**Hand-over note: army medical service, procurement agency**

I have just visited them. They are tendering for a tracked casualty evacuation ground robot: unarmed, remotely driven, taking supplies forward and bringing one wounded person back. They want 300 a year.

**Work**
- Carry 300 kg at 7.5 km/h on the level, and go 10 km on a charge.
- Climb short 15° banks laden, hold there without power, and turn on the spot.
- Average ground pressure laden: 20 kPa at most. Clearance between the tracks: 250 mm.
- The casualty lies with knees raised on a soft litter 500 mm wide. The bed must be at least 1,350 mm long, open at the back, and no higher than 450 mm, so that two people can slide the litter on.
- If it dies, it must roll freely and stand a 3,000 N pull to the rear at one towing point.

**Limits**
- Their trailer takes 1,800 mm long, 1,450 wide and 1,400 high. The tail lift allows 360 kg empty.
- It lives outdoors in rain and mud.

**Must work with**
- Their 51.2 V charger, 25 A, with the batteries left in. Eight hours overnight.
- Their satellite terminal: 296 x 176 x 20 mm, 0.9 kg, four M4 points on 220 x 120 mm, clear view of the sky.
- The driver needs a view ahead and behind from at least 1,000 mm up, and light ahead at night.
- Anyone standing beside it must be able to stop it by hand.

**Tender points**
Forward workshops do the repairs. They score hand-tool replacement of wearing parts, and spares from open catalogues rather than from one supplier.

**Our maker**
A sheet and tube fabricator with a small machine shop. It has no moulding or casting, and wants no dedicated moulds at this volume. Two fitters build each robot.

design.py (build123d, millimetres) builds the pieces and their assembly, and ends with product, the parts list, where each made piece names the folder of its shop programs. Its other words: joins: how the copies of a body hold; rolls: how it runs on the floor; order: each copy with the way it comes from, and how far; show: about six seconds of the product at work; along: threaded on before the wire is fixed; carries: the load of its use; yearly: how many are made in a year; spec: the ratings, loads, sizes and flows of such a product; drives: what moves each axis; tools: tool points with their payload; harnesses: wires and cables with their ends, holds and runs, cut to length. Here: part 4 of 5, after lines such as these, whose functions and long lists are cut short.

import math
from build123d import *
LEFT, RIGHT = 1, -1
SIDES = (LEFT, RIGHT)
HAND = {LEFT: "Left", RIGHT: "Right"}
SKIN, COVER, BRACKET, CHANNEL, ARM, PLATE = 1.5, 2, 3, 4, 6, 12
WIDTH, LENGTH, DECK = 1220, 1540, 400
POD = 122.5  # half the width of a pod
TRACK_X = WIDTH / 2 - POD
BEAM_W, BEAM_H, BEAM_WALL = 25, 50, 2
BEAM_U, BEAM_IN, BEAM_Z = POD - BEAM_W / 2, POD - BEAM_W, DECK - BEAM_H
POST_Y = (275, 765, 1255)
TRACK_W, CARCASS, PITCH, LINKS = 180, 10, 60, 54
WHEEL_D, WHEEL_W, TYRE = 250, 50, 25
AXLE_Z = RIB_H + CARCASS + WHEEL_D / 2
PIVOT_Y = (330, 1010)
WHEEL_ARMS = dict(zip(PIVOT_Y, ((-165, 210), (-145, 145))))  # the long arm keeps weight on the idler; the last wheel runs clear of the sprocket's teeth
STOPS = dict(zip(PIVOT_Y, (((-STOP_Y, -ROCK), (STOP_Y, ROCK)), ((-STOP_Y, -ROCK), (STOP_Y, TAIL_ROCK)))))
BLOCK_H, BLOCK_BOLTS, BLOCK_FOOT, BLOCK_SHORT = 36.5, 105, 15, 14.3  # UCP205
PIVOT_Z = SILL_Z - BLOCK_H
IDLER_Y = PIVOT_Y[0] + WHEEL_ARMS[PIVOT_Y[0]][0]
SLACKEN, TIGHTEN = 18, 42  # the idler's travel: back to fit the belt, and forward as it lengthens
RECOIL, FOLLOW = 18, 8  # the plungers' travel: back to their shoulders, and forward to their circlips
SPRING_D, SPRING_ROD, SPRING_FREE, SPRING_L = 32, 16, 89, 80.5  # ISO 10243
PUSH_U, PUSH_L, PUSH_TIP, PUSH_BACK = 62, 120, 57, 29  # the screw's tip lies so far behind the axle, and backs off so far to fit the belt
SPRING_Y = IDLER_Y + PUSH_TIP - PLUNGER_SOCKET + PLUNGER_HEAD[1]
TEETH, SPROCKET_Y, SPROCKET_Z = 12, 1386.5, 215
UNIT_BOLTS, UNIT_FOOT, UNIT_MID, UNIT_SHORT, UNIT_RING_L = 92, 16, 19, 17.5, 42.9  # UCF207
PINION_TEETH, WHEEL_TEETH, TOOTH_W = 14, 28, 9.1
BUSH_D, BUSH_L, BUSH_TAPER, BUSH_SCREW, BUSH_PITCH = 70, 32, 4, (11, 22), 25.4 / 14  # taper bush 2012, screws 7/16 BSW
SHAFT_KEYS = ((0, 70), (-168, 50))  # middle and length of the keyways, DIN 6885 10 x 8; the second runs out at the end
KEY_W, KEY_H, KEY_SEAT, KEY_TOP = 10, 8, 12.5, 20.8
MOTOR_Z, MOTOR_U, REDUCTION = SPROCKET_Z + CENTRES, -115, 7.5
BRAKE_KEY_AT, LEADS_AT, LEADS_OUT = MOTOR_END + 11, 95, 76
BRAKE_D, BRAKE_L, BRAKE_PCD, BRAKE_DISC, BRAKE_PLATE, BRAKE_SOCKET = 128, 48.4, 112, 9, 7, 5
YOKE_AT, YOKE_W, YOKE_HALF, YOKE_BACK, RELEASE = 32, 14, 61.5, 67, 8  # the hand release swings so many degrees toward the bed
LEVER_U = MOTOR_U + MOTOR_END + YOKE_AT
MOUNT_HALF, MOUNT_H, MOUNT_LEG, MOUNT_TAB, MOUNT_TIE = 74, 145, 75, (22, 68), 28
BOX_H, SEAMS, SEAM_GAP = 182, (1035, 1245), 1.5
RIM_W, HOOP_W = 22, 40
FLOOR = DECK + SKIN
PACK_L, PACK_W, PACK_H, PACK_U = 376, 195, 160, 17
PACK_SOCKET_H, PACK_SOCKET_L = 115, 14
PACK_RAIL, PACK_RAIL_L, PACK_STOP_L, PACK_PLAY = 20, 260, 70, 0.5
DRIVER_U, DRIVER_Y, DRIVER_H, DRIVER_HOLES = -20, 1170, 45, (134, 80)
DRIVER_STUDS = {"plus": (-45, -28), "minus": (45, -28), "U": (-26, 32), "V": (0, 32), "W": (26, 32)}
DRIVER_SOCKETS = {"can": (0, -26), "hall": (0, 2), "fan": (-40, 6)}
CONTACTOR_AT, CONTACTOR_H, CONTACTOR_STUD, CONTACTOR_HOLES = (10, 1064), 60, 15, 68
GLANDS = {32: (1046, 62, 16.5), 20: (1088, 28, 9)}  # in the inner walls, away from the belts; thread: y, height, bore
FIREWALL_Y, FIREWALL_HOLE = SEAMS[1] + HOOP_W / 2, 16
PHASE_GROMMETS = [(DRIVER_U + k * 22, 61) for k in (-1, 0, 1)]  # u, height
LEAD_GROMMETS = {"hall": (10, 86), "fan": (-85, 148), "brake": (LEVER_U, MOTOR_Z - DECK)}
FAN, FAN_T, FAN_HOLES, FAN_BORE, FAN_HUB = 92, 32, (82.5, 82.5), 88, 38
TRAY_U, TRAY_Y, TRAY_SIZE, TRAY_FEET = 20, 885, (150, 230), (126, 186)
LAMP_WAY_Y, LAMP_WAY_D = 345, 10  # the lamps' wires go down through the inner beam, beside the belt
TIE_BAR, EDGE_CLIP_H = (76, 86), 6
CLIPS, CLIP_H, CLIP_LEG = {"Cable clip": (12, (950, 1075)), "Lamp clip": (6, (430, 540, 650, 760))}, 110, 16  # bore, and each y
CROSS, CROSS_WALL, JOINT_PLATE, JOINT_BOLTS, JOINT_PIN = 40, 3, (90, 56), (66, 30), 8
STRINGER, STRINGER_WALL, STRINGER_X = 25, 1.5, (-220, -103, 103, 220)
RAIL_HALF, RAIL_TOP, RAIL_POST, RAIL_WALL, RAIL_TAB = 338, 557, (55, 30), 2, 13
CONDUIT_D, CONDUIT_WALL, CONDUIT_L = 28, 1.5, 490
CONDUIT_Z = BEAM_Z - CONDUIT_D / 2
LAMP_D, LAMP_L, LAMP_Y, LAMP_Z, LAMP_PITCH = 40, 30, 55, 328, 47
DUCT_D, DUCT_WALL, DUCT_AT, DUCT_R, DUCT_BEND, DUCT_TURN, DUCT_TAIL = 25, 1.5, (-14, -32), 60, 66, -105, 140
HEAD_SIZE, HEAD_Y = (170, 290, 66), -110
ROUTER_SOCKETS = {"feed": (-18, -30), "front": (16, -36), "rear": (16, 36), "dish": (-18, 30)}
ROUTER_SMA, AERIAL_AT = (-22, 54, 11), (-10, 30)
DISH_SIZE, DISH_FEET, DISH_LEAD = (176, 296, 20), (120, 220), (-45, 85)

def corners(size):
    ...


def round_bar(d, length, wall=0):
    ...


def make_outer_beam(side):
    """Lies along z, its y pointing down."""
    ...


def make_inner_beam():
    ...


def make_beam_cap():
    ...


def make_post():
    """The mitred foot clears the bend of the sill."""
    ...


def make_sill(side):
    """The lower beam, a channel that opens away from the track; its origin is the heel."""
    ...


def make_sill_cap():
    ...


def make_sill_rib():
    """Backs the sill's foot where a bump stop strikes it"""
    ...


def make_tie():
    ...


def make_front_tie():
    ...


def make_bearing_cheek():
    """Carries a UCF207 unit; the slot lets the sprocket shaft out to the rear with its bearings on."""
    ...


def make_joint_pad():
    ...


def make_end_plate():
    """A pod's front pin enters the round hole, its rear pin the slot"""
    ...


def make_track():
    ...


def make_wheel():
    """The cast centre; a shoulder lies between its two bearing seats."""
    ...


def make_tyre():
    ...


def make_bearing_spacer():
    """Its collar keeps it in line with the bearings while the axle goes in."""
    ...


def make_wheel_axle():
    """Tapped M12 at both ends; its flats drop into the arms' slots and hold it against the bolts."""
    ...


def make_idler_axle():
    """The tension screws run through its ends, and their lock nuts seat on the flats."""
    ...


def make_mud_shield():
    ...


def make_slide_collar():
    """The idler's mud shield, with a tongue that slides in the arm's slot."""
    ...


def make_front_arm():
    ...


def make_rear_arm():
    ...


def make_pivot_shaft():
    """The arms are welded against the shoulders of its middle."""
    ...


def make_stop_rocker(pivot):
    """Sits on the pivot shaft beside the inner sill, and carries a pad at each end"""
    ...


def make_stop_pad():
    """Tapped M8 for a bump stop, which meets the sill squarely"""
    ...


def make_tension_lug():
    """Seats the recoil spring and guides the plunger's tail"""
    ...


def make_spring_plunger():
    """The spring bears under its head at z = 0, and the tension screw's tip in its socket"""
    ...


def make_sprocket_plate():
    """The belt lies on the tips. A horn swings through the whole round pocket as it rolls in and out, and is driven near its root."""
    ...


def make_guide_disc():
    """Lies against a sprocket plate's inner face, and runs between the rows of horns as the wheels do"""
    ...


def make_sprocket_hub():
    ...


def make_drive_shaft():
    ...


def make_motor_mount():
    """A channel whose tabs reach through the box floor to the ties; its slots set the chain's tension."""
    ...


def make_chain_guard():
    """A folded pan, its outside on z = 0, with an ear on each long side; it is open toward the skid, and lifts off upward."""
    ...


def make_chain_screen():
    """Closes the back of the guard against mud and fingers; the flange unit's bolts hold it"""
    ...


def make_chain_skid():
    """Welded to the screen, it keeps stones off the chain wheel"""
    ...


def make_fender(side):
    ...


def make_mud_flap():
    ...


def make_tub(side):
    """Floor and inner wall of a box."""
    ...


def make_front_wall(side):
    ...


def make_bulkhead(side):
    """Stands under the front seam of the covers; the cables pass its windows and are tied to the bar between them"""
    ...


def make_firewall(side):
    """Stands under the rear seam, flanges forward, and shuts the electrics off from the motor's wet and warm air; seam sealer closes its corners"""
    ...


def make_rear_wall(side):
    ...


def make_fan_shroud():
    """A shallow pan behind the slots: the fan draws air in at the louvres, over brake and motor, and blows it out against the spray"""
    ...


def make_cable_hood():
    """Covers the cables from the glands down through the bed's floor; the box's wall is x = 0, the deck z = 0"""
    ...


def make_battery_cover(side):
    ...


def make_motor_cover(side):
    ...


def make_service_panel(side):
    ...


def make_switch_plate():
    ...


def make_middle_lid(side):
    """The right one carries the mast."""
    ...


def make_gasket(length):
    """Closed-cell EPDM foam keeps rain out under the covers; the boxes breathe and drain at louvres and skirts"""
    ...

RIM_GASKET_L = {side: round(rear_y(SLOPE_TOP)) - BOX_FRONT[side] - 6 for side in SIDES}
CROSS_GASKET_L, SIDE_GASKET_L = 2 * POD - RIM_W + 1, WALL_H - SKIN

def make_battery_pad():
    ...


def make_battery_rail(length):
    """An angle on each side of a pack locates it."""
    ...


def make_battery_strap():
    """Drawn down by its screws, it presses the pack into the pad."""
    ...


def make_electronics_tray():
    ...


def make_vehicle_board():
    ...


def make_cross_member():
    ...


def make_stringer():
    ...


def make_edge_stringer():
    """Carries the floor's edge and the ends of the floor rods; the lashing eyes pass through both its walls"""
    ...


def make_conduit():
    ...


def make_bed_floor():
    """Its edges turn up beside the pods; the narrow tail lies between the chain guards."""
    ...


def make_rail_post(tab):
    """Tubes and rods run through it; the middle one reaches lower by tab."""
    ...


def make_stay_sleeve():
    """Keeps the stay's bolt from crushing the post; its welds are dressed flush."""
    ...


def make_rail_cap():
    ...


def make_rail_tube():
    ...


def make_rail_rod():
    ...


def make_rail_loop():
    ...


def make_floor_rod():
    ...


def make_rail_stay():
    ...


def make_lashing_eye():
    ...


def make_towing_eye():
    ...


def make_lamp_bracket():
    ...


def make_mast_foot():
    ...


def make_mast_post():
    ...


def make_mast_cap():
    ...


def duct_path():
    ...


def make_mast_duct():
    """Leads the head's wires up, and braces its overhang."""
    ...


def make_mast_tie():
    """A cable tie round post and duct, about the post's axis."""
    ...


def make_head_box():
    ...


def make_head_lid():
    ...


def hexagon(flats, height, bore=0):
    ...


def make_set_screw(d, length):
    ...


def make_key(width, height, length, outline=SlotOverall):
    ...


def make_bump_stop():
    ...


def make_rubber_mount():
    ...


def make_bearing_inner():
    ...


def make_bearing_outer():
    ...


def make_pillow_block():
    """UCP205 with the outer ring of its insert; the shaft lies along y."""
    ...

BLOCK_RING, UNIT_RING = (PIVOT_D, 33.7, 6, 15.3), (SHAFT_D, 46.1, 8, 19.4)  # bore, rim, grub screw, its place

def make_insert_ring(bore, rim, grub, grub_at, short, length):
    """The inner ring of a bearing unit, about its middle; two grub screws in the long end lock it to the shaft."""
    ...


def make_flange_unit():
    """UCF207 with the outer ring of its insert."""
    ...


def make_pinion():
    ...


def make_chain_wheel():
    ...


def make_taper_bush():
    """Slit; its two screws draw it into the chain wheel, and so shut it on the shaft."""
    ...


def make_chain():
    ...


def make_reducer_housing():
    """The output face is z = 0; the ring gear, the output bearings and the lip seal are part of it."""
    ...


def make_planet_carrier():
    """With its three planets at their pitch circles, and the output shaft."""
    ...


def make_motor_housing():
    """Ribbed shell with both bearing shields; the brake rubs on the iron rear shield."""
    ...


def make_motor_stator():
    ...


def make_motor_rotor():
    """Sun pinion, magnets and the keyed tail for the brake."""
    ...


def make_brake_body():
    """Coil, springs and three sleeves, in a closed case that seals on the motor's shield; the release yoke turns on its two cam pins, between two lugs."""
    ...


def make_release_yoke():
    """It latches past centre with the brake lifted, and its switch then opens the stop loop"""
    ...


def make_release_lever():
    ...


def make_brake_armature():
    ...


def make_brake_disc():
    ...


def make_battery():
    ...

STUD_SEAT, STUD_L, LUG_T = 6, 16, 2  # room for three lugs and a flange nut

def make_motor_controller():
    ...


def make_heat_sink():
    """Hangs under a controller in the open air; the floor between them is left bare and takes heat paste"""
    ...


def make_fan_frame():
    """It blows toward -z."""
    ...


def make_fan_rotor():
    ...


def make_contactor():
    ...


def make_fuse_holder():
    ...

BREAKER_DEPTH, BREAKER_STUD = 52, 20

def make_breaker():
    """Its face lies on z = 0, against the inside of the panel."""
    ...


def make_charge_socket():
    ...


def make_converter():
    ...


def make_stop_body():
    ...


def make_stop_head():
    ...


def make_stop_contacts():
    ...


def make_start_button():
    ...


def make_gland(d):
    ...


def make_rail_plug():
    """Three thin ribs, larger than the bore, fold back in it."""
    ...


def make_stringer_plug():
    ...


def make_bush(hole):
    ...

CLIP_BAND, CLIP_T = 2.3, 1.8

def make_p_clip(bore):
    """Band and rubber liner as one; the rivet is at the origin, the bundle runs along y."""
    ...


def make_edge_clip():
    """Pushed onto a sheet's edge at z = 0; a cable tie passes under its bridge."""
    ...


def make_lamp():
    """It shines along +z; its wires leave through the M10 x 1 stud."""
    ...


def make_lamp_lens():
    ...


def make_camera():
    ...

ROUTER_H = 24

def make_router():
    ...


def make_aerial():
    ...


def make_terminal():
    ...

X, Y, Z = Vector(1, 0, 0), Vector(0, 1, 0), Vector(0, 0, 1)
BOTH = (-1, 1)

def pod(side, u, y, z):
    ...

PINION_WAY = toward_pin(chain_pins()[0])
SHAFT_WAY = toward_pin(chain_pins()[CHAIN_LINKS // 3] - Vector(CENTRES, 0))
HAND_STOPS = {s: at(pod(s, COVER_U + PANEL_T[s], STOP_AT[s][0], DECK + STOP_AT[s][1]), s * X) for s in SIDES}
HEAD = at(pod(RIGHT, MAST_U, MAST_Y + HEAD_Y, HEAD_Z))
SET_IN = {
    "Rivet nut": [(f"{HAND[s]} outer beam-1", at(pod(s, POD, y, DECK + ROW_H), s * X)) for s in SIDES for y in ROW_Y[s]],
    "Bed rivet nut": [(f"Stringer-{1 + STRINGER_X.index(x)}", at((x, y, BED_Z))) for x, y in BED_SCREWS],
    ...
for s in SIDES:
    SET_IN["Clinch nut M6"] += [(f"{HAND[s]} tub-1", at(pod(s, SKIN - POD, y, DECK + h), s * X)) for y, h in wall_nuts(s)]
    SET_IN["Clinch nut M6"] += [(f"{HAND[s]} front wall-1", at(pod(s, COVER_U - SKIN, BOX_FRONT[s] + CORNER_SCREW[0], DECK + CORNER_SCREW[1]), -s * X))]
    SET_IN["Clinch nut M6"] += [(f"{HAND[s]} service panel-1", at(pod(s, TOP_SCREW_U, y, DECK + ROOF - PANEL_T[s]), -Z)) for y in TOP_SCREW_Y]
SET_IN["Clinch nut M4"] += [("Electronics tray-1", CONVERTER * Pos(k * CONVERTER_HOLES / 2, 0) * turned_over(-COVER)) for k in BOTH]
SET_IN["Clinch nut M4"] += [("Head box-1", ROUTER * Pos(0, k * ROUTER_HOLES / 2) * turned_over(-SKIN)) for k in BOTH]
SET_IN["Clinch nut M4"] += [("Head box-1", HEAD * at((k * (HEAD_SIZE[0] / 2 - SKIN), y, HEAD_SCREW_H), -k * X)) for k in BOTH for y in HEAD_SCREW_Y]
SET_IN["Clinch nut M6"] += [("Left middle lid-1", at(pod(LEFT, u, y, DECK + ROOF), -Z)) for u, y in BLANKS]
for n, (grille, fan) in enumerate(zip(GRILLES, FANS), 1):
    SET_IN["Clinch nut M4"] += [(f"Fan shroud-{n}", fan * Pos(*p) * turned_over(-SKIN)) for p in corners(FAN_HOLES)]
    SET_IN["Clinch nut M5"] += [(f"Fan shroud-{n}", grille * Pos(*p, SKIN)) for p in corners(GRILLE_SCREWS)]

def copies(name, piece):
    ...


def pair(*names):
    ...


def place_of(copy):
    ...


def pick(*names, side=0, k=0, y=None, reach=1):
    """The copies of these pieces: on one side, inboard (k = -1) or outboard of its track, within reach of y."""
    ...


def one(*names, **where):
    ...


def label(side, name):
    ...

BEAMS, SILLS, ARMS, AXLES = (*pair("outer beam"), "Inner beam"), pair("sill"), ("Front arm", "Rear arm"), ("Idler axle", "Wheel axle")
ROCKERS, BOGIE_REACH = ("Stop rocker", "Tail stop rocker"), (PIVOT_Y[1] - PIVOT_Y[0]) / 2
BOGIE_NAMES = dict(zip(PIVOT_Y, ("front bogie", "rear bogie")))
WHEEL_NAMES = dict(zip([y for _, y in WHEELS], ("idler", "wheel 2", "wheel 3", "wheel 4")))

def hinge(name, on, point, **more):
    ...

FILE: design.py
def sprung_idler(s, bogie):
    """The idler's slide, its two screws and their sprung plungers. The lock nuts are slackened to set it; they have no joints"""
    slide, per_mm = label(s, "tension slide"), 360 / 1.75
    bodies = {slide: pick("Slide collar", "Slide washer", "Axle circlip", "Tension nut", side=s)}
    joints = [{"name": slide, "type": "slide", "on": bogie, "moves": slide, "at": pod(s, 0, IDLER_Y, AXLE_Z), "axis": -Y, "range": [-SLACKEN, TIGHTEN], "holds_by": "load"}]
    stops = [{"joint": slide, "at": end, "between": pick("Slide collar", "Front arm", side=s, k=1)} for end in (-SLACKEN, TIGHTEN)]
    followers, springs = [], []
    for name, k in zip(("inner", "outer"), BOTH):
        screw, plunger, here = label(s, f"{name} tension screw"), label(s, f"{name} plunger"), dict(side=s, k=k)
        seat = pod(s, k * PUSH_U, SPRING_Y, AXLE_Z)
        bodies |= {screw: pick("Tension screw", **here), plunger: pick("Spring plunger", "Plunger circlip", **here)}
        joints += [{"name": screw, "type": "screw", "on": slide, "moves": screw, "at": pod(s, k * PUSH_U, IDLER_Y, AXLE_Z), "axis": Y, "pitch": 1.75,
                    "range": [-PUSH_BACK * per_mm, TIGHTEN * per_mm], "after": {slide: TIGHTEN - RECOIL}},
                   {"name": plunger, "type": "slide", "on": bogie, "moves": plunger, "at": seat + Y * SPRING_L, "axis": -Y, "range": [-RECOIL, FOLLOW]}]
        stops += [{"joint": plunger, "at": end, "between": pick(piece, "Tension lug", **here)} for end, piece in ((-RECOIL, "Spring plunger"), (FOLLOW, "Plunger circlip"))]
        followers.append({"joint": plunger, "between": pick("Spring plunger", "Tension screw", **here), "toward": 1})
        springs.append({"copy": one("Recoil spring", **here), "from": [plunger, seat], "to": [bogie, seat + Y * SPRING_L]})
    return bodies, joints, stops, followers, springs


def mechanism():
    """Bodies, joints, stops and couples. A positive turn drives forward."""
    bodies, joints, stops, couples, followers, springs = {"frame": []}, [], [], [], [], []
    for s in SIDES:
        track, reducer, rotor, release = (label(s, name) for name in ("sprocket", "reducer", "rotor", "brake release"))
        bodies[track] = pick("Drive shaft", "Sprocket hub", "Sprocket plate", "Guide disc", "Sprocket key", "Hub set screw", "Flange unit ring", "Flange unit grub screw",
                             "Chain wheel", "Taper bush", "Bush screw", "Chain wheel key", "Shaft circlip", side=s)
        bodies[reducer] = pick("Planet carrier", "Pinion", "Pinion key", "Pinion washer", "Pinion bolt", side=s)
        bodies[rotor] = pick("Motor rotor", "Brake disc", "Brake key", side=s)
        bodies[release] = pick("Release yoke", "Release lever", side=s)
        joints += [hinge(name, "frame", pod(s, 0, SPROCKET_Y, z)) for name, z in ((track, SPROCKET_Z), (reducer, MOTOR_Z), (rotor, MOTOR_Z))]
        latch = pick("Release yoke", "Brake body", side=s)
        joints.append(hinge(release, "frame", pod(s, LEVER_U, SPROCKET_Y, MOTOR_Z), axis=s * Z, range=[0, RELEASE], holds_by=latch))
        stops += [{"joint": release, "at": end, "between": latch} for end in (0, RELEASE)]
        couples += [{"follows": reducer, "drive": track, "ratio": WHEEL_TEETH / PINION_TEETH, "between": pick("Pinion", "Chain wheel", side=s), "belt": one("Chain", side=s)},
                    {"follows": rotor, "drive": reducer, "ratio": REDUCTION, "between": pick("Motor rotor", "Planet carrier", side=s), "unit": True}]
        for pivot in PIVOT_Y:
            bogie, about = label(s, BOGIE_NAMES[pivot]), dict(side=s, y=pivot, reach=BOGIE_REACH)
            bodies[bogie] = pick(*ARMS, "Pivot shaft", "Pillow block ring", "Pillow block grub screw", *ROCKERS, "Stop pad", "Bump stop", "Tension lug", "Recoil spring", **about)
            joints.append(hinge(bogie, "frame", pod(s, 0, pivot, PIVOT_Z), range=[angle for _, angle in STOPS[pivot]], holds_by="load"))
            stops += [{"joint": bogie, "at": angle, "between": [buffer, one(*SILLS, side=s, k=-1)]} for buffer, (_, angle) in zip(pick("Bump stop", **about), STOPS[pivot])]
            for k, arm in zip(BOTH, WHEEL_ARMS[pivot]):
                y = pivot + arm
                wheel, carrier = label(s, WHEEL_NAMES[y]), label(s, "tension slide") if y == IDLER_Y else bogie
                if y == IDLER_Y:
                    more_bodies, *more = sprung_idler(s, bogie)
                    bodies |= more_bodies
                    for whole, share in zip((joints, stops, followers, springs), more):
                        whole += share
                bodies[carrier] += pick(*AXLES, "Axle bolt", "Mud shield", "Bearing spacer", "Wheel bearing inner", side=s, y=y)
                bodies[wheel] = pick("Wheel", "Tyre", "Wheel bearing outer", side=s, y=y)
                joints.append(hinge(wheel, carrier, pod(s, 0, y, AXLE_Z)))
                couples.append({"follows": wheel, "drive": track, "ratio": TEETH * PITCH / math.pi / (WHEEL_D + CARCASS),
                                "between": [one("Tyre", side=s, y=y), one("Sprocket plate", side=s, k=k)], "belt": one("Track", side=s)})
    return {"bodies": bodies, "joints": joints, "stops": stops, "couples": couples, "followers": followers, "springs": springs}


def drive(left, right, seconds):
    """On level ground: the belt is drawn in one shape, which fits level bogies only"""
    return {"move": {"left sprocket": left, "right sprocket": right}, "seconds": seconds, "steady": True}


# ---------------------------------------------------------------- order of assembly

def put(these, way=None, travel=60, *further):
    """The way out, and any further moves."""
    route = {"path": [Vector(way) * travel, *further]} if further else {"from": way, "travel": travel} if way else {}
    return [{"put": these, **route}] if these else []


def driven(these, travel=40, *further):
    """Screws, nuts and the like, each along its own axis."""
    ways = {}
    for copy in these:
        ways.setdefault(tuple(round(v, 4) + 0 for v in place_of(copy).z_axis.direction), []).append(copy)
    return [step for way, some in ways.items() for step in put(some, way, travel, *further)]


def group(name, steps, *way_out):
    return [{"group": name, "steps": steps}, *put([f"@{name}"], *way_out)]


def with_nuts(host):
    """A sheet piece and the clinch parts that are pressed into it."""
    nuts = [f"{name}-{n}" for name, seats in SET_IN.items() if name.startswith(("Clinch", "Standoff")) for n, (piece, _) in enumerate(seats, 1) if piece == host]
    return put([host]) + driven(nuts, 15)


def pod_steps(s):
    def side_frame(k):
        here, out = dict(side=s, k=k), s * k * X
        return (put(pick(*SILLS, **here)) + driven(pick("Weld nut", **here), 20) + put(pick("Post", **here), Z, 90) + put(pick(*BEAMS, **here), Z)
                + put(pick("Sill cap", "Beam cap", **here), -Y) + put(pick("Bearing cheek", **here), Y) + put(pick("Joint pad", "Sill rib", **here), out))

    hand = HAND[s]
    return (group(label(s, "inner frame"), side_frame(-1)) + put(pick("Front tie", "Tie", side=s), s * X) + group(label(s, "outer frame"), side_frame(1), s * X)
            + group(label(s, "tub"), with_nuts(f"{hand} tub-1"), Z) + put(pick("Battery rail", "Battery stop", side=s), Z, 200)
            + put(pick("Motor mount", side=s), Z, 5, s * X * 260) + put(pick(f"{hand} bulkhead", f"{hand} firewall"), s * X, 260)
            + group(label(s, "front wall"), with_nuts(f"{hand} front wall-1"), -Y) + put([f"{hand} rear wall-1"], Y) + driven(pick("Rivet nut", "Frame pin", side=s)))


def bed_steps():
    rail = (put(pick("Middle post")) + put(pick("Rail tube", "Rail rod"), X, 400) + put(["Corner post-1"], X, 80) + put(["Corner post-2"], -X, 80)
            + put(pick("Rail cap"), Z) + driven(pick("Stay sleeve"), 60) + put(pick("Rail loop"), -Y))
    return (put(["Stringer-1"]) + put(pick("Cross member"), -Z) + put(pick("Stringer", "Edge stringer")[1:], Z) + driven(pick("End plate"))
            + put(pick("Conduit", "Lamp bracket"), -Z) + put(pick("Towing eye"), Y) + put(pick("Floor rod", "Lashing eye"), Z) + group("rail", rail, -Y)
            + put(["Rail stay-1"], X) + put(["Rail stay-2"], -X) + driven(pick("Stay bolt"), 80) + driven(pick("Stay nut", "Bed rivet nut", "Conduit bush", "Rail plug", "Stringer plug"), 20))


def bogie_steps(s, pivot):
    about = dict(side=s, y=pivot, reach=BOGIE_REACH)
    steps = put(pick("Pivot shaft", **about))
    for k in BOTH:
        steps += put(pick(*ARMS, k=k, **about), s * k * X, 120) + put(pick("Tension lug", k=k, **about), s * k * X)
    steps += put(pick(*ROCKERS, **about), -s * X, 80) + put(pick("Stop pad", **about), -s * X) + driven(pick("Bump stop", **about), 20)
    steps += put(pick("Recoil spring", **about), -Y, 200) + put(pick("Spring plunger", **about), -Y, 230) + driven(pick("Plunger circlip", **about), 10, Z * 60)
    for arm in WHEEL_ARMS[pivot]:
        here = dict(side=s, y=pivot + arm)
        wheel = pick("Wheel", "Tyre", "Wheel bearing outer", "Wheel bearing inner", "Bearing spacer", **here)
        if pivot + arm == IDLER_Y:  # the collars stay in their slots while the wheel goes between them
            for k in BOTH:
                steps += put(pick("Slide collar", k=k, **here), -s * k * X, 10, Z * 80)
            steps += put(wheel, -Y, 220) + put(pick("Idler axle", **here), s * X, 160) + driven(pick("Slide washer", **here)) + driven(pick("Axle circlip", **here))
            steps += driven(pick("Tension nut", **about), 80) + driven(pick("Tension screw", **about), 140)
        else:  # wheel, axle and shields go up into the open slots as one
            stack = put(wheel) + put(pick("Wheel axle", **here), s * X, 100) + [step for k in BOTH for step in put(pick("Mud shield", k=k, **here), s * k * X)]
            steps += group(label(s, WHEEL_NAMES[pivot + arm]), stack, -Z, 200) + driven(pick("Axle bolt", **here))
    for k in BOTH:
        steps += put(pick("Pillow block", "Pillow block ring", k=k, **about), s * k * X)
    return steps + driven(pick("Pillow block grub screw", **about))


def running_gear_steps(s):
    """Clamped in a fixture that holds the housings square, wrapped in the slack belt, lifted between the side frames as one and pushed forward; a belt is changed the same way."""
    sprocket = put(pick("Sprocket hub", side=s)) + driven(pick("Guide disc", side=s)) + driven(pick("Sprocket plate", side=s))
    shaft = (put(pick("Drive shaft", side=s)) + put(pick("Sprocket key", side=s), SHAFT_WAY) + group(label(s, "sprocket"), sprocket, -s * X, 250)
             + driven(pick("Hub set screw", side=s)) + driven(pick("Shaft circlip", side=s)[:1], 160))
    for k in BOTH:
        shaft += put(pick("Flange unit", "Flange unit ring", side=s, k=k), s * k * X, 100)
    gear = group(label(s, "drive shaft"), shaft + driven(pick("Flange unit grub screw", side=s, k=1)))
    for pivot in PIVOT_Y[::-1]:
        gear += group(label(s, BOGIE_NAMES[pivot]), bogie_steps(s, pivot), -Y)
    gear += [{"put": pick("Track", side=s), "in_place": "wound"}]  # the endless belt is slipped over from the side
    screen = put(pick("Chain screen", side=s)) + put(pick("Chain skid", side=s), -s * X)
    return (group(label(s, "running gear"), gear, Y, 100, -Z * 300) + driven(pick("Pillow block pin", side=s)) + driven(pick("Pillow block bolt", side=s))
            + group(label(s, "chain screen"), screen, -s * X, 75, -Z * 400) + driven(pick("Flange unit bolt", "Screen bolt", side=s), 110, -Z * 300)
            + driven(pick("Flange unit grub screw", side=s, k=-1)))


def drive_steps(s):
    def mine(*names):
        return pick(*names, side=s)

    out = s * X
    motor = (put(mine("Reducer housing", "Planet carrier", "Motor housing", "Motor stator", "Motor rotor")) + put(mine("Brake key"), -s * Z)
             + put(mine("Brake body", "Brake armature", "Brake disc", "Release yoke"), out) + driven(mine("Brake screw"), 70))
    fan = with_nuts(one("Fan shroud", side=s)) + driven(mine("Fan frame", "Fan rotor")) + driven(mine("Fan screw"), 50)
    return (group(label(s, "gear motor"), motor, out, 300) + driven(mine("Motor bolt")) + put(mine("Pinion key"), PINION_WAY, 15) + put(mine("Chain wheel key"), SHAFT_WAY, 15)
            + put(mine("Pinion"), -out) + put(mine("Chain wheel", "Taper bush", "Bush screw"), -out) + driven(mine("Pinion washer") + mine("Shaft circlip")[1:]) + driven(mine("Pinion bolt"))
            + [{"put": mine("Chain"), "in_place": "wound"}]  # and closed by its connecting link
            + group(label(s, "fan"), fan, out, 260) + driven(mine("Grille screw")) + driven(mine("Release lever"), 100))


def mast_steps():
    lid = put(pick("Satellite terminal")) + driven(pick("Terminal mount")) + group("head lid", put(pick("Head lid")) + put(pick("Terminal grommet"), Z), -Z) + driven(pick("Terminal screw"))
    return (put(pick("Mast foot")) + put(pick("Mast duct"), Z) + group("head box", with_nuts("Head box-1") + put(pick("Mast cap"), -Z), DUCT_WAY, 120) + put(pick("Mast post"), Y, 90)
            + group("mast lid", put(pick("Right middle lid")) + put(pick("Mast bush"), Z), -Z) + driven(pick("Mast bolt")) + driven(pick("Mast nut", "Camera", "Aerial"))
            + driven(pick("Camera nut", "Aerial nut"), 30) + [{"put": pick("Mast tie"), "in_place": "tied"}] + put(pick("Router"), Z, 80) + driven(pick("Router screw"))), lid


DUCT_WAY = (Z.rotate(Axis.Y, DUCT_BEND)).rotate(Axis.Z, DUCT_TURN)


def stop_button_steps(s):
    return (put(pick("Stop button body", "Stop button head", side=s), s * X) + driven(pick("Stop button nut", side=s))
            + put(pick("Stop button contacts", side=s), -s * X))


def all_steps():
    steps = group("bed frame", bed_steps())
    for s in SIDES:
        steps += group(label(s, "pod"), pod_steps(s), s * X)
    steps += driven(pick("Frame bolt")) + driven(pick("Gland M32", "Gland M20"), 40, Y * 60, Z * 200)
    steps += driven(pick("Lamp bush", "Phase grommet", "Lead grommet")) + driven(pick("Gland nut M32", "Gland nut M20"))
    steps += put(pick("Motor controller"), Z, 200) + put(pick("Heat sink"), -Z) + driven(pick("Controller screw"), 200)
    for s in SIDES:
        steps += running_gear_steps(s) + drive_steps(s)
    steps += put(pick("Mud flap"), -Y) + put(pick(*pair("fender")), Z) + put(pick(*CLIPS), -X) + driven(pick("Fender rivet", "Flap rivet", "Clip rivet"), 14)
    steps += put(pick("Bed floor"), Z, 220) + driven(pick("Bed screw"))
    for lamp, lens in zip(pick("Lamp"), pick("Lamp lens")):
        steps += put([lamp, lens], -Y, 80)
    steps += driven(pick("Lamp nut", "Tray mount")) + put(pick("Contactor"), Z, 80, Y * 30, Z * 120) + put(pick("Fuse holder"), Z, 200)
    steps += put(pick("Edge clip"), Z, 20, -Y * 30, Z * 120) + driven(pick("Contactor screw", "Fuse screw"), 200)
    tray = with_nuts("Electronics tray-1") + put(pick("Vehicle board", "Converter"), Z) + driven(pick("Board screw", "Converter screw"))
    steps += group("electronics", tray, Z, 200) + driven(pick("Tray screw"))
    switches = (with_nuts("Left service panel-1") + put(pick("Switch plate"), X) + put(pick("Main breaker"), -X) + put(pick("Charge socket"), X)
                + driven(pick("Switch screw")) + driven(pick("Socket nut")) + stop_button_steps(LEFT))
    buttons = (with_nuts("Right service panel-1") + put(pick("Start button"), -X) + driven(pick("Start button nut")) + stop_button_steps(RIGHT))
    steps += driven(pick("Side gasket")) + group("switch panel", switches, X, 90) + group("button panel", buttons, -X, 90) + driven(pick("Panel screw"))
    steps += put(pick("Battery pad"), Z, 200) + put(pick("Battery"), Z, 200) + put(pick("Battery strap"), Z, 200) + driven(pick("Strap screw"))
    steps += driven(pick("Stud nut"), 20) + put(pick("Cross gasket", *pair("rim gasket")), Z)
    mast, lid = mast_steps()
    steps += group("mast", mast, Z) + group("terminal", lid, Z) + group("left lid", with_nuts("Left middle lid-1"), Z) + put(pick(*pair("battery cover", "motor cover")), Z, 220)
    steps += driven(pick("Cover screw", "Lid screw", "Skirt screw", "Head screw"))
    for s in SIDES:
        steps += put(pick("Chain guard", side=s), -s * X, 6, Z * 480) + put(pick("Cable hood", side=s), -s * X, 1, Z * 40, -s * X * 60, Z * 200)
    return steps + driven(pick("Guard screw", "Hood screw"))


# ---------------------------------------------------------------- wiring
#
# Rails
#   BAT+       51.2 V  80 A   both packs in parallel, each behind its own BMS and fuse, to the main breaker and the fused charge socket
#   MAIN+      51.2 V  80 A   breaker to contactor and the 7.5 A fuse
#   DRIVE+     51.2 V  2 x 40 A   contactor to the motor controllers, which draw 50 A at most and give the phases 150 A for seconds
#   AUX+       51.2 V  2.6 A  fuse to the converter
#   +24V       24 V    4.9 A  converter to the vehicle board, which fuses it as +24V_STOP (4 A), +24V_MAST (3 A), +24V_LAMP (1 A) and +24V_AUX (1.5 A)
#   +24V_LINK  24 V    2.75 A from the right stop button to the left one
#   +24V_SAFE  24 V    2.75 A back from the left stop button: opening either button drops the contactor and sets both brakes
#   +3V3       3.3 V   0.05 A regulator on the board, alone on +24V_AUX
# Loads and inputs
#   motors, Hall sensors, thermistors, fans   the controller in the same box, by their own leads
#   controllers, router                 CAN from board J3 and J4, by the control and mast harnesses
#   brakes, contactor                   board Q1 to Q3, J3, by the control harness; a plug in the charge socket opens the contactor's coil
#   stop and start buttons              board J2, by the control harness; the brakes' release contacts lie in the stop buttons' sense loop
#   lamps                               board Q4, J5, by the lamp harness
#   cameras, aerial, satellite terminal the router, by their own leads; the tilt sensor is on the board

BOARD_PINS = {
    "J1": ("+24V", "GND"),
    "J2": ("+24V_STOP", "STOP", "START", "+24V_SAFE", "GND", "GND"),
    "J3": ("+24V_SAFE", "+24V_SAFE", "+24V_SAFE", None, "CANH", "BRAKE_R", "BRAKE_L", "COIL", None, "CANL"),
    "J4": ("+24V_MAST", "CANH", "GND", "CANL"),
    "J5": ("+24V_LAMP",) * 4 + ("LAMPS",) * 4,
}


HEAVY, MAST_PLUG, THREADED = "16 mm2 silicone", (10, 1108, 150), {"fitted_in_place": True}


def inside(side, u, y, h):
    return pod(side, u, y, DECK + h)


def led(side, *spots):
    return [inside(side, *spot) for spot in spots]


def over_tray(*spots):
    return led(RIGHT, *[(u, TRAY_Y + y, h) for u, y, h in spots])


def end(copy, by, spot, out, **more):
    """A wire's end on a copy, at a spot in the piece's own coordinates."""
    return {"on": copy, "by": by, "at": (place_of(copy) * Pos(*spot)).position, "out": out.normalized(), **more}


def board_plug(ref, **more):
    return {"board": "Vehicle board-1", "ref": ref, **more}


def controller_lug(side, stud, out, level=0, **more):
    return end(one("Motor controller", side=side), "ring M6", (*DRIVER_STUDS[stud], DRIVER_H + STUD_SEAT + level * LUG_T), out, row=Z, **more)


def controller_plug(side, socket, by, **more):
    return end(one("Motor controller", side=side), by, (*DRIVER_SOCKETS[socket], DRIVER_H + 4), Z, row=X, **more)


def contactor_lug(k, out, level=0):
    return end("Contactor-1", "ring M6", (k * CONTACTOR_STUD, 0, CONTACTOR_H + level * LUG_T), out, row=Z)


def breaker_lug(k, out, level=0):
    return end("Main breaker-1", "ring M6", (0, k * BREAKER_STUD, -BREAKER_DEPTH - STUD_SEAT - level * LUG_T), out, row=-X)


def pack_plug(side, **more):
    return end(one("Battery", side=side), "SB50", (0, PACK_L / 2 + PACK_SOCKET_L, PACK_SOCKET_H), Y, row=-X, **more)


def router_plug(socket, by, **more):
    return end("Router-1", by, (*ROUTER_SOCKETS[socket], ROUTER_H), Z, row=X, **more)


def through_firewall(side, grommet):
    """The way through a grommet, from behind."""
    u, h = grommet
    return led(side, (u, FIREWALL_Y + 6, h), (u, FIREWALL_Y - 8, h))


def lead(name, after, a, b, way, **conductors):
    """A harness from one end to another."""
    return {"name": name, "after": after, "ends": {"a": a, "b": b}, "runs": [["a", *way, "b"]], **conductors}


def cable(kind, d, a, b, *cores):
    return {"kind": kind, "d": d, "from": a, "to": b, "cores": [[net, str(here), str(there), colour, amps] for net, here, there, colour, amps in cores]}


def straight_cable(kind, d, *cores):
    return [cable(kind, d, "a", "b", *[(net, pin, pin, colour, amps) for pin, (net, colour, amps) in enumerate(cores, 1)])]


def crossing(d, length, forks):
    """From gland to gland, down behind the hoods and through the conduit under the bed: the holds, and the runs. On the sides in forks it branches behind the gland."""
    y, h, _ = GLANDS[d]
    low = CONDUIT_Z - DECK
    way = [(-140, y, h), (-171, y, h - 13), (-185, y, (h + low) / 2), (-197, y, low + 13), (-229, y, low), (CONDUIT_L / 2 - TRACK_X, y, low)]
    holds = {label(s, "gland"): {"by": one(f"Gland M{d}", side=s), "at": inside(s, -99, y, h), "along": X} for s in SIDES}
    holds |= {label(s, "fork"): {"at": inside(s, -73, y, h), "along": X} for s in forks}
    return holds, [{"via": ["left gland", length, *led(LEFT, *way), *led(RIGHT, *way[::-1]), "right gland"], "cover": "braid"},
                   *[[label(s, "gland"), 26, label(s, "fork")] for s in forks]]


def traction_harness():
    holds, across_bed = crossing(32, 980, SIDES)
    return {
        "name": "Traction", "after": "Strap screw-1",
        "ends": {"right pack": pack_plug(RIGHT, **THREADED), "breaker": breaker_lug(1, Z - Y, 1), "contactor": contactor_lug(-1, -X - Y / 3),
                 "left bond": controller_lug(LEFT, "minus", -X - Y, 1),
                 "right minus": controller_lug(RIGHT, "minus", -X / 2 - Y), "right bond": controller_lug(RIGHT, "minus", -X - Y / 2, 1, **THREADED),
                 "right plus": controller_lug(RIGHT, "plus", -Y, **THREADED)},
        "holds": {**holds, "tie": {"tie": "Edge clip-1", "at": place_of("Edge clip-1").position + Z * (EDGE_CLIP_H + 6.6), "along": Y}},
        "runs": [*across_bed,
                 ["left fork", 220, *led(LEFT, (-45, 1047, 78), (-25, 1060, 125), (25, 1082, 146), (58, 1098, 130)), "breaker"],
                 ["left fork", 62, *led(LEFT, (-45, 1050, 62)), "contactor"],
                 ["left fork", 150, *led(LEFT, (-46, 1052, 72), (-28, 1082, 82), (-2, 1115, 62)), "left bond"],
                 ["right fork", 170, *led(RIGHT, (-30, 1046, 58), (15, 1065, 52), (25, 1105, 54)), "right plus"],
                 ["right fork", 165, *led(RIGHT, (-42, 1050, 60), (-12, 1080, 58), (-14, 1112, 58)), "right bond"],
                 ["right fork", 125, *led(RIGHT, (-45, 1047, 68), (-15, 1050, 86), (10, 1040, 97)), "tie"],
                 {"via": ["tie", 265, "right pack"], "cover": "braid"},
                 ["tie", 165, *led(RIGHT, (10, 1050, 100), (-22, 1075, 85), (-45, 1102, 58)), "right minus"]],
        "wires": [["BAT+", "right pack.1", "breaker.1", f"{HEAVY} red", 40], ["DRIVE+", "contactor.1", "right plus.1", f"{HEAVY} orange", 40],
                  ["0V", "right pack.2", "right minus.1", f"{HEAVY} black", 40], ["0V", "left bond.1", "right bond.1", f"{HEAVY} black", 20]]}


def power_harnesses():
    ready = "Panel screw-1"
    return [
        lead("Main link", ready, breaker_lug(-1, -Y), contactor_lug(1, -Y), [180, *led(LEFT, (66, 1070, 64), (66, 1028, 62), (45, 1008, 60), (24, 1028, 62))],
             wires=[["MAIN+", "a.1", "b.1", f"{HEAVY} red", 80]]),
        lead("Left drive link", ready, contactor_lug(-1, Y / 2 - X, 1), controller_lug(LEFT, "plus", -Y), [92, *led(LEFT, (-40, 1081, 63), (-62, 1104, 56))],
             wires=[["DRIVE+", "a.1", "b.1", f"{HEAVY} orange", 40]]),
        lead("Fuse lead", ready, end("Fuse holder-1", "screw", (15, 0, 17), X), breaker_lug(-1, -Z, 1), [95, *led(LEFT, (103, 1096, 20), (94, 1112, 26), (66, 1121, 34))],
             wires=[["MAIN+", "a.1", "b.1", "1.5 mm2 red", 2.6]]),
        {"name": "Charge", "after": ready,
         "ends": {"socket": end("Charge socket-1", "lead", (0, 0, -34), -X, row=Z, pitch=7), "plus": breaker_lug(1, Y, 2), "minus": controller_lug(LEFT, "minus", Y, 2)},
         "runs": [["socket", 110, *led(LEFT, (72, 1128, 138), (62, 1155, 130), (60, 1156, 108)), "plus"],
                  ["socket", 195, *led(LEFT, (58, 1130, 148), (36, 1175, 112), (26, 1184, 70)), "minus"]],
         "wires": [["BAT+", "socket.1", "plus.1", "4 mm2 silicone red", 25], ["0V", "socket.2", "minus.1", "4 mm2 silicone black", 25]]},
        {"name": "Left pack", "after": "Strap screw-1",
         "ends": {"pack": pack_plug(LEFT), "plus": breaker_lug(1, -Y), "minus": controller_lug(LEFT, "minus", -Y)},
         "runs": [["pack", 96, "plus"], ["pack", 130, *led(LEFT, (14, 1068, 110), (24, 1102, 66)), "minus"]],
         "wires": [["BAT+", "pack.1", "plus.1", f"{HEAVY} red", 40], ["0V", "pack.2", "minus.1", f"{HEAVY} black", 40]]},
        traction_harness(),
        lead("Board supply", "Converter screw-1", end("Converter-1", "lead", (-22.5, -32, 12), -Y, row=X), board_plug("J1"), [95, *over_tray((46, 15, 45), (56, 5, 72))],
             wires=[["+24V", "a.1", "b.1", "AWG16 red", 4.9], ["GND", "a.2", "b.2", "AWG16 black", 4.9]])]


def motor_harnesses(s):
    motor, ready, hand = one("Motor housing", side=s), "Contactor screw-1", HAND[s][0]
    phases = [lead(f"{HAND[s]} phase {phase}", ready, end(motor, "lead", (5 * s, -LEADS_OUT, LEADS_AT + s * DRIVER_STUDS[phase][0] / 2), -Y), controller_lug(s, phase, Y, **THREADED),
                   [105, *through_firewall(s, grommet)], wires=[[f"{phase}_{hand}", "a.1", "b.1", f"10 mm2 silicone {colour}", 50]])
              for phase, grommet, colour in zip("UVW", PHASE_GROMMETS[::s], ("yellow", "green", "blue"))]
    cores = zip(("HALL_5V", "HALL_A", "HALL_B", "HALL_C", "WINDING", "HALL_0V"), ("red", "yellow", "green", "blue", "white", "black"))
    sensors = lead(f"{HAND[s]} motor sensors", ready, end(motor, "lead", (-7 * s, -LEADS_OUT, LEADS_AT + 32), -Y), controller_plug(s, "hall", "Micro-Fit 2x3", **THREADED),
                   [175, *through_firewall(s, LEAD_GROMMETS["hall"]), inside(s, -14, 1190, 92)],
                   cables=straight_cable("6x0.14 screened cable", 4.4, *[(f"{net}_{hand}", colour, 0.02) for net, colour in cores]))
    ties = {name: {"tie": one("Motor mount", side=s), "at": pod(s, MOTOR_U - CHANNEL / 2, SPROCKET_Y + k * MOUNT_TIE, FLOOR + MOUNT_H + 2.4), "along": Y}
            for name, k in zip(("front tie", "rear tie"), BOTH)}
    fan = lead(f"{HAND[s]} fan", ready, end(one("Fan frame", side=s), "lead", (-FAN / 2, 28 * s, 5), -s * X), controller_plug(s, "fan", "Micro-Fit 2x1", **THREADED),
               [135, inside(s, -100, 1480, 148), "rear tie", 58, "front tie", 260 if s == LEFT else 310, *through_firewall(s, LEAD_GROMMETS["fan"]),
                inside(s, DRIVER_U + s * DRIVER_SOCKETS["fan"][0], 1186, 112)],
               holds=ties, cables=straight_cable("2x0.34 cable", 4.4, (f"FAN+_{hand}", "red", 0.6), (f"FAN-_{hand}", "black", 0.6)))
    return [*phases, sensors, fan]


def wall_clips(name):
    bore, ys = CLIPS[name]
    return {f"clip {n}": {"by": f"{name}-{n}", "at": inside(RIGHT, SKIN - POD + bore / 2 + CLIP_BAND, y, CLIP_H), "along": Y} for n, y in enumerate(ys, 1)}


def control_harness():
    holds, across_bed = crossing(20, 910, [LEFT])
    contacts = {s: {pin: (place * Pos(*spot, -47)).position for pin, spot in zip(("11", "12", "21", "22"), corners((10, 16)))} for s, place in HAND_STOPS.items()}
    to_brake = {s: through_firewall(s, LEAD_GROMMETS["brake"])[::-1] for s in SIDES}
    bus = "2x0.22 twisted pair cable", 3.4
    return {
        "name": "Control", "after": "Panel screw-1",
        "ends": {"buttons": board_plug("J2"), "drives": board_plug("J3"), "feed": board_plug("J4"), "converter": end("Converter-1", "lead", (22.5, -32, 12), -Y, row=X),
                 **{label(s, "stop"): end(one("Stop button contacts", side=s), "screw", (0, 0, -47), -s * X, pins=contacts[s]) for s in SIDES},
                 "start": end("Start button-1", "screw", (0, 0, -30), X, row=Y, pitch=8),
                 "mast": {"by": "Micro-Fit 2x2", "mates": "Mast.tail", "at": inside(RIGHT, *MAST_PLUG), "out": X, "row": Y, "after": "@mast"},
                 "minus": controller_lug(RIGHT, "minus", X + Y, 2),
                 "right can": controller_plug(RIGHT, "can", "Micro-Fit 2x2", keyed="keyed housing"), "left can": controller_plug(LEFT, "can", "Micro-Fit 2x2", **THREADED),
                 "coil": end("Contactor-1", "screw", (-26, 0, 18), -X, row=Z, pitch=6), "fuse": end("Fuse holder-1", "screw", (-15, 0, 17), -X),
                 "interlock": end("Charge socket-1", "screw", (13, 0, -24), Y, row=Z, pitch=6),
                 **{label(s, "brake"): end(one("Brake body", side=s), "M8 4", (0, -BRAKE_D / 2 - BRAKE_SOCKET, YOKE_AT), -Y, row=X, **THREADED) for s in SIDES}},
        "holds": {**holds, **wall_clips("Cable clip"), "front fork": {"at": over_tray((-102, 27, 106))[0], "along": Y + X},
                  "rear fork": {"at": inside(RIGHT, -104, 1112, CLIP_H), "along": Y - X}, "button fork": {"at": inside(RIGHT, 10, 1150, 122), "along": X},
                  "panel fork": {"at": inside(LEFT, 10, 1105, 14), "along": X}},
        "runs": [["buttons", 130, *over_tray((-48, -19, 85)), "front fork"], ["drives", 135, *over_tray((-42, -5, 88)), "front fork"],
                 ["feed", 148, *over_tray((-48, -41, 86)), "front fork"], ["converter", 148, *over_tray((-8, 15, 42), (-55, 7, 85)), "front fork"],
                 {"via": ["front fork", 42, "clip 1", 135, inside(RIGHT, -100, SEAMS[0] - HOOP_W / 2, CLIP_H), "clip 2", 41, "rear fork"], "cover": "braid"},
                 ["rear fork", 130, *led(RIGHT, (-60, 1142, 106), (-24, 1144, 88)), "right can"], ["rear fork", 130, *led(RIGHT, (-70, 1126, 128), (-35, 1110, 148)), "mast"],
                 ["rear fork", 115, *led(RIGHT, (-94, 1140, 98), (-98, 1168, 72)), "minus"],
                 ["rear fork", 135, *led(RIGHT, (-55, 1148, 120)), "button fork"], ["button fork", 75, "right stop"], ["button fork", 110, *led(RIGHT, (50, 1142, 100)), "start"],
                 {"via": ["button fork", 205, *led(RIGHT, (60, 1168, 112), (92, 1215, 82)), *to_brake[RIGHT], "right brake"], "cover": "braid"},
                 ["rear fork", 145, *led(RIGHT, (-80, 1120, 98), (-62, 1100, 68), (-68, 1089, 36)), "right gland"], *across_bed,
                 ["left fork", 140, *led(LEFT, (-42, 1096, 36), (-34, 1112, 70), (-25, 1132, 86)), "left can"], ["left fork", 65, *led(LEFT, (-45, 1076, 24)), "coil"],
                 {"via": ["left fork", 90, "panel fork"], "cover": "braid"}, ["panel fork", 49, "fuse"],
                 {"via": ["panel fork", 260, *led(LEFT, (55, 1108, 12), (78, 1135, 14), (96, 1205, 55)), *to_brake[LEFT], "left brake"], "cover": "braid"},
                 ["panel fork", 255, *led(LEFT, (55, 1107, 12), (88, 1130, 14), (104, 1160, 60), (107, 1160, 128)), "interlock"],
                 ["panel fork", 230, *led(LEFT, (50, 1109, 14), (66, 1138, 18), (66, 1184, 62), (58, 1199, 106)), "left stop"]],
        "wires": [["AUX+", "fuse.1", "converter.1", "0.75 mm2 red", 2.6], ["0V", "minus.1", "converter.2", "0.75 mm2 black", 2.6],
                  ["+24V_STOP", "buttons.1", "right stop.11", "0.5 mm2 red", 2.75], ["+24V_LINK", "right stop.12", "left stop.11", "0.5 mm2 white", 2.75],
                  ["+24V_SAFE", "buttons.4", "left stop.12", "0.5 mm2 orange", 2.75],
                  ["STOP", "buttons.2", "right stop.21", "AWG22 yellow", 0.002], ["STOP_R", "right stop.22", "right brake.3", "AWG22 yellow", 0.002],
                  ["STOP_L", "right brake.4", "left brake.3", "AWG22 yellow", 0.002], ["STOP_END", "left brake.4", "left stop.21", "AWG22 yellow", 0.002],
                  ["GND", "buttons.5", "left stop.22", "AWG22 black", 0.002],
                  ["START", "buttons.3", "start.1", "AWG22 green", 0.002], ["GND", "buttons.6", "start.2", "AWG22 black", 0.002],
                  *[wire for n, brake in enumerate(("right brake", "left brake"), 1) for wire in (
                      ["+24V_SAFE", f"drives.{n}", f"{brake}.1", "0.5 mm2 orange", 1.25], [BOARD_PINS["J3"][n + 4], f"drives.{n + 5}", f"{brake}.2", "0.5 mm2 blue", 1.25])],
                  ["+24V_SAFE", "drives.3", "interlock.1", "0.5 mm2 orange", 0.25], ["COIL+", "interlock.2", "coil.1", "0.5 mm2 orange", 0.25],
                  ["COIL", "drives.8", "coil.2", "0.5 mm2 blue", 0.25],
                  ["+24V_MAST", "feed.1", "mast.1", "0.5 mm2 red", 1.6], ["GND", "feed.3", "mast.3", "0.5 mm2 black", 1.6]],
        "cables": [cable(*bus, a, b, ("CANH", *high, "white", 0.05), ("CANL", *low, "blue", 0.05))
                   for a, b, high, low in (("feed", "mast", (2, 2), (4, 4)), ("drives", "right can", (5, 1), (10, 3)), ("right can", "left can", (2, 1), (4, 3)))]}


def lamp_harness():
    behind = POST_Y[0] + CROSS / 2 + 3
    holds = {name: {"tie": "Cross member-1", "at": [x, behind, BEAM_Z - 12], "along": X} for name, x in (("middle", 20), ("half way", -80), ("join", -180), ("edge", -300))}
    up_the_beam = led(RIGHT, (-155, 318, -70), (-128, 340, -80), *[(-BEAM_U, LAMP_WAY_Y, h) for h in (-62, -BEAM_H / 2, 20)], (-112, 368, 88))
    runs = [{"via": ["middle", 105, "half way", 105, "join", 125, "edge", 340, *up_the_beam, "clip 1", 114, "clip 2", 114, "clip 3", 114, "clip 4",
                     150, *over_tray((-92, -88, 102), (-36, -78, 78)), "board"], "cover": "sleeve"}]
    for n, (x, tie) in enumerate(zip(STRINGER_X[1:3], ("join", "middle")), 1):
        beside = Vector(x - STRINGER / 2 - 2.5, 150, BEAM_Z + 10)
        holds |= {f"{name} {n}": {"tie": f"Stringer-{n + 1}", "at": beside + Y * back, "along": Y} for name, back in (("stringer", 0), ("crossing", 90))}
        runs += [[f"lamp {2 * n - 1}", 95, f"stringer {n}"], [f"lamp {2 * n}", 110, [x - 10, 105, LAMP_Z + 10], f"stringer {n}"],
                 {"via": [f"stringer {n}", 93, f"crossing {n}", 135, beside + Y * 125, [beside.X - 18, behind + 6, BEAM_Z], tie], "cover": "sleeve"}]
    return {"name": "Lamps", "after": "Tray screw-1", "holds": holds | wall_clips("Lamp clip"), "runs": runs,
            "ends": {"board": board_plug("J5", **THREADED), **{f"lamp {n}": end(f"Lamp-{n}", "lead", (0, 0, -12), Y, row=X) for n in range(1, 5)}},
            "wires": [wire for n in range(1, 5) for wire in (["+24V_LAMP", f"board.{n}", f"lamp {n}.1", "AWG24 red", 0.13], ["LAMPS", f"board.{n + 4}", f"lamp {n}.2", "AWG24 black", 0.13])]}

def mast_harnesses():
    def in_head(*spots):
        return [(HEAD * Pos(*spot)).position for spot in spots]

    def grip(spot, along):
        """A tie on a stick-on mount"""
        return {"grip": {"by": "glue", "on": "Head box-1", "at": in_head(spot)[0], "along": along}}

    duct = duct_path().moved(place_of("Mast duct-1"))
    down = [duct @ (1 - back / duct.length) for back in (0, DUCT_TAIL, DUCT_TAIL + 35, DUCT_TAIL + 70, duct.length)]
    feed = {"name": "Mast", "after": "Router screw-1",
            "ends": {"router": router_plug("feed", "Micro-Fit 2x2"), "tail": {"by": "Micro-Fit 2x2", "mates": "Control.mast", "at": inside(RIGHT, *MAST_PLUG), "out": -X, "row": Y, "after": "@mast"}},
            "holds": grip((-20, 4.5 - HEAD_SIZE[1] / 2, 40), X),
            "runs": [{"via": ["router", 155, *in_head((12, -45, 55), (10, -115, 48)), "grip", 860, *in_head((-60, -118, 34)), *down, inside(RIGHT, 55, 1108, 158), "tail"], "cover": "twisted"}],
            "wires": [[net, f"tail.{pin}", f"router.{pin}", f"0.5 mm2 {colour}", amps]
                      for pin, (net, colour, amps) in enumerate(zip(BOARD_PINS["J4"], ("red", "white", "black", "blue"), (1.6, 0.05, 1.6, 0.05)), 1)]}

    def powered_pair(name, amps):
        return (f"{name}+", "red", amps), (f"{name}_DP", "green", 0.01), (f"{name}_DN", "white", 0.01), ("GND", "black", amps)

    cameras = [lead(f"{name.capitalize()} camera", "Router screw-1", end(f"Camera-{n}", "lead", (0, 0, -26), -k * Y), router_plug(name, "JST GH 4", keyed="by the lead's length"),
                    [110, *in_head((42, k * 88, 42), (45, k * 52, 52))], cables=straight_cable("4x0.08 twisted pair cable", 2.8, *powered_pair(name.upper(), 0.3)))
               for n, (name, k) in enumerate(zip(("front", "rear"), BOTH), 1)]
    terminal = lead("Terminal lead", "Router screw-1", end("Satellite terminal-1", "lead", (*DISH_LEAD, 0), -Z), router_plug("dish", "JST PH 4", **THREADED),
                    [140, *in_head((*DISH_LEAD, 52), (-36, 100, 30), (-48, 92, 9)), "grip", 145, *in_head((-47, 8, 12), (-34, 2, 42), (-20, 22, 54))], holds=grip((-52, 40, 4), Y),
                    cables=straight_cable("4x0.22 twisted pair cable", 3.6, *powered_pair("DISH", 1.25)))
    aerial = lead("Aerial lead", "Router screw-1", end("Aerial-1", "lead", (0, 0, -12), -Y), end("Router-1", "SMA", ROUTER_SMA, Y, row=X), [70],
                  cables=[{"kind": "coax", "d": 2.8, "from": "a", "to": "b"}])
    return [feed, *cameras, terminal, aerial]


if __name__ == "__main__":
    assembly = Compound(children=[
        *copies("Left outer beam", make_outer_beam(LEFT)),  # Left outer beam
        *copies("Right outer beam", make_outer_beam(RIGHT)),  # Right outer beam
        *copies("Left sill", make_sill(LEFT)),  # Left sill
        *copies("Right sill", make_sill(RIGHT)),  # Right sill
        *copies("Left fender", make_fender(LEFT)),  # Left fender
        *copies("Right fender", make_fender(RIGHT)),  # Right fender
        *copies("Left tub", make_tub(LEFT)),  # Left tub
        *copies("Right tub", make_tub(RIGHT)),  # Right tub
        *copies("Left front wall", make_front_wall(LEFT)),  # Left front wall
        *copies("Right front wall", make_front_wall(RIGHT)),  # Right front wall
        *copies("Left bulkhead", make_bulkhead(LEFT)),  # Left bulkhead
        *copies("Right bulkhead", make_bulkhead(RIGHT)),  # Right bulkhead
        *copies("Left firewall", make_firewall(LEFT)),  # Left firewall
        *copies("Right firewall", make_firewall(RIGHT)),  # Right firewall
        *copies("Left rear wall", make_rear_wall(LEFT)),  # Left rear wall
        *copies("Right rear wall", make_rear_wall(RIGHT)),  # Right rear wall
        *copies("Left battery cover", make_battery_cover(LEFT)),  # Left battery cover
        *copies("Right battery cover", make_battery_cover(RIGHT)),  # Right battery cover
        *copies("Left motor cover", make_motor_cover(LEFT)),  # Left motor cover
        *copies("Right motor cover", make_motor_cover(RIGHT)),  # Right motor cover
        *copies("Left service panel", make_service_panel(LEFT)),  # Left service panel
        *copies("Right service panel", make_service_panel(RIGHT)),  # Right service panel
        *copies("Left middle lid", make_middle_lid(LEFT)),  # Left middle lid
        *copies("Right middle lid", make_middle_lid(RIGHT)),  # Right middle lid
        *copies("Left rim gasket", make_gasket(RIM_GASKET_L[LEFT])),  # Left rim gasket
        *copies("Right rim gasket", make_gasket(RIM_GASKET_L[RIGHT])),  # Right rim gasket
        *copies("Inner beam", make_inner_beam()),  # Inner beam
        *copies("Beam cap", make_beam_cap()),  # Beam cap
        *copies("Post", make_post()),  # Post
        *copies("Sill cap", make_sill_cap()),  # Sill cap
        *copies("Front tie", make_front_tie()),  # Front tie
        *copies("Tie", make_tie()),  # Tie
        *copies("Bearing cheek", make_bearing_cheek()),  # Bearing cheek
        *copies("Chain screen", make_chain_screen()),  # Chain screen
        *copies("Joint pad", make_joint_pad()),  # Joint pad
        *copies("End plate", make_end_plate()),  # End plate
        *copies("Wheel", make_wheel()),  # Wheel
        *copies("Tyre", make_tyre()),  # Tyre
        *copies("Bearing spacer", make_bearing_spacer()),  # Bearing spacer
        *copies("Mud shield", make_mud_shield()),  # Mud shield
        *copies("Front arm", make_front_arm()),  # Front arm
        *copies("Rear arm", make_rear_arm()),  # Rear arm
        *copies("Pivot shaft", make_pivot_shaft()),  # Pivot shaft
        *copies("Stop rocker", make_stop_rocker(PIVOT_Y[0])),  # Stop rocker
        *copies("Tail stop rocker", make_stop_rocker(PIVOT_Y[1])),  # Tail stop rocker
        *copies("Stop pad", make_stop_pad()),  # Stop pad
        *copies("Sill rib", make_sill_rib()),  # Sill rib
        *copies("Chain skid", make_chain_skid()),  # Chain skid
        *copies("Edge stringer", make_edge_stringer()),  # Edge stringer
        *copies("Mast cap", make_mast_cap()),  # Mast cap
        *copies("Slide collar", make_slide_collar()),  # Slide collar
        *copies("Tension lug", make_tension_lug()),  # Tension lug
        *copies("Spring plunger", make_spring_plunger()),  # Spring plunger
        *copies("Drive shaft", make_drive_shaft()),  # Drive shaft
        *copies("Sprocket hub", make_sprocket_hub()),  # Sprocket hub
        *copies("Sprocket plate", make_sprocket_plate()),  # Sprocket plate
        *copies("Guide disc", make_guide_disc()),  # Guide disc
        *copies("Fan shroud", make_fan_shroud()),  # Fan shroud
        *copies("Cable hood", make_cable_hood()),  # Cable hood
        *copies("Chain guard", make_chain_guard()),  # Chain guard
        *copies("Motor mount", make_motor_mount()),  # Motor mount
        *copies("Mud flap", make_mud_flap()),  # Mud flap
        *copies("Battery pad", make_battery_pad()),  # Battery pad
        *copies("Battery strap", make_battery_strap()),  # Battery strap
        *copies("Switch plate", make_switch_plate()),  # Switch plate
        *copies("Electronics tray", make_electronics_tray()),  # Electronics tray
        *copies("Vehicle board", make_vehicle_board()),  # Vehicle board
        *copies("Cross member", make_cross_member()),  # Cross member
        *copies("Stringer", make_stringer()),  # Stringer
        *copies("Conduit", make_conduit()),  # Conduit
        *copies("Bed floor", make_bed_floor()),  # Bed floor
        *copies("Lashing eye", make_lashing_eye()),  # Lashing eye
        *copies("Towing eye", make_towing_eye()),  # Towing eye
        *copies("Rail cap", make_rail_cap()),  # Rail cap
        *copies("Rail tube", make_rail_tube()),  # Rail tube
        *copies("Rail rod", make_rail_rod()),  # Rail rod
        *copies("Rail loop", make_rail_loop()),  # Rail loop
        *copies("Floor rod", make_floor_rod()),  # Floor rod
        *copies("Rail stay", make_rail_stay()),  # Rail stay
        *copies("Stay sleeve", make_stay_sleeve()),  # Stay sleeve
        *copies("Lamp bracket", make_lamp_bracket()),  # Lamp bracket
        *copies("Mast foot", make_mast_foot()),  # Mast foot
        *copies("Mast post", make_mast_post()),  # Mast post
        *copies("Mast duct", make_mast_duct()),  # Mast duct
        *copies("Head box", make_head_box()),  # Head box
        *copies("Head lid", make_head_lid()),  # Head lid
        *copies("Battery rail", make_battery_rail(PACK_RAIL_L)),  # Battery rail
        *copies("Battery stop", make_battery_rail(PACK_STOP_L)),  # Battery stop
        *copies("Cross gasket", make_gasket(CROSS_GASKET_L)),  # Cross gasket
        *copies("Side gasket", make_gasket(SIDE_GASKET_L)),  # Side gasket
        *copies("Idler axle", make_idler_axle()),  # Idler axle
        *copies("Wheel axle", make_wheel_axle()),  # Wheel axle
        *copies("Corner post", make_rail_post(0)),  # Corner post
        *copies("Middle post", make_rail_post(RAIL_TAB)),  # Middle post
        *copies("Track", make_track()),  # Track
        *copies("Bump stop", make_bump_stop()),  # Bump stop
        *copies("Pillow block", make_pillow_block()),  # Pillow block
        *copies("Flange unit", make_flange_unit()),  # Flange unit
        *copies("Chain", make_chain()),  # Chain
        *copies("Reducer housing", make_reducer_housing()),  # Reducer housing
        *copies("Planet carrier", make_planet_carrier()),  # Planet carrier
        *copies("Motor housing", make_motor_housing()),  # Motor housing
        *copies("Motor stator", make_motor_stator()),  # Motor stator
        *copies("Motor rotor", make_motor_rotor()),  # Motor rotor
        *copies("Brake body", make_brake_body()),  # Brake body
        *copies("Brake armature", make_brake_armature()),  # Brake armature
        *copies("Brake disc", make_brake_disc()),  # Brake disc
        *copies("Release yoke", make_release_yoke()),  # Release yoke
        *copies("Release lever", make_release_lever()),  # Release lever
        *copies("Fan frame", make_fan_frame()),  # Fan frame
        *copies("Fan rotor", make_fan_rotor()),  # Fan rotor
        *copies("Heat sink", make_heat_sink()),  # Heat sink
        *copies("Battery", make_battery()),  # Battery
        *copies("Motor controller", make_motor_controller()),  # Motor controller
        *copies("Contactor", make_contactor()),  # Contactor
        *copies("Fuse holder", make_fuse_holder()),  # Fuse holder
        *copies("Charge socket", make_charge_socket()),  # Charge socket
        *copies("Start button", make_start_button()),  # Start button
        *copies("Edge clip", make_edge_clip()),  # Edge clip
        *copies("Conduit bush", make_bush(CONDUIT_D - 2 * CONDUIT_WALL)),  # Conduit bush
        *copies("Rail plug", make_rail_plug()),  # Rail plug
        *copies("Stringer plug", make_stringer_plug()),  # Stringer plug
        *copies("Converter", make_converter()),  # Converter
        *copies("Lamp", make_lamp()),  # Lamp
        *copies("Lamp lens", make_lamp_lens()),  # Lamp lens
        *copies("Router", make_router()),  # Router
        *copies("Camera", make_camera()),  # Camera
        *copies("Aerial", make_aerial()),  # Aerial
        *copies("Aerial nut", hexagon(17, 3, 12)),  # Aerial nut
        *copies("Mast tie", make_mast_tie()),  # Mast tie
        *copies("Wheel bearing outer", make_bearing_outer()),  # Wheel bearing outer
        *copies("Wheel bearing inner", make_bearing_inner()),  # Wheel bearing inner
        *copies("Pillow block ring", make_insert_ring(*BLOCK_RING, BLOCK_SHORT, 34.1)),  # Pillow block ring
        *copies("Pillow block grub screw", make_set_screw(6, 6)),  # Pillow block grub screw
        *copies("Flange unit ring", make_insert_ring(*UNIT_RING, UNIT_SHORT, UNIT_RING_L)),  # Flange unit ring
        *copies("Flange unit grub screw", make_set_screw(8, 8)),  # Flange unit grub screw
        *copies("Chain wheel", make_chain_wheel()),  # Chain wheel
        *copies("Taper bush", make_taper_bush()),  # Taper bush
        *copies("Bush screw", make_set_screw(*BUSH_SCREW)),  # Bush screw
        *copies("Pinion", make_pinion()),  # Pinion
        *copies("Main breaker", make_breaker()),  # Main breaker
        *copies("Stop button body", make_stop_body()),  # Stop button body
        *copies("Stop button head", make_stop_head()),  # Stop button head
        *copies("Stop button contacts", make_stop_contacts()),  # Stop button contacts
        *copies("Stop button nut", round_bar(29, 6, 3.5)),  # Stop button nut
        *copies("Start button nut", hexagon(22, 3, 19)),  # Start button nut
        *copies("Gland M32", make_gland(32)),  # Gland M32
        *copies("Gland M20", make_gland(20)),  # Gland M20
        *copies("Gland nut M32", hexagon(41, 7, 32)),  # Gland nut M32
        *copies("Gland nut M20", hexagon(26, 6, 20)),  # Gland nut M20
        *copies("Cable clip", make_p_clip(CLIPS["Cable clip"][0])),  # Cable clip
        *copies("Lamp clip", make_p_clip(CLIPS["Lamp clip"][0])),  # Lamp clip
        *copies("Tray mount", make_rubber_mount()),  # Tray mount
        *copies("Terminal mount", make_rubber_mount()),  # Terminal mount
        *copies("Satellite terminal", make_terminal()),  # Satellite terminal
        *copies("Camera nut", hexagon(25, 4, 20)),  # Camera nut
        *copies("Sprocket key", make_key(KEY_W, KEY_H, SHAFT_KEYS[0][1])),  # Sprocket key
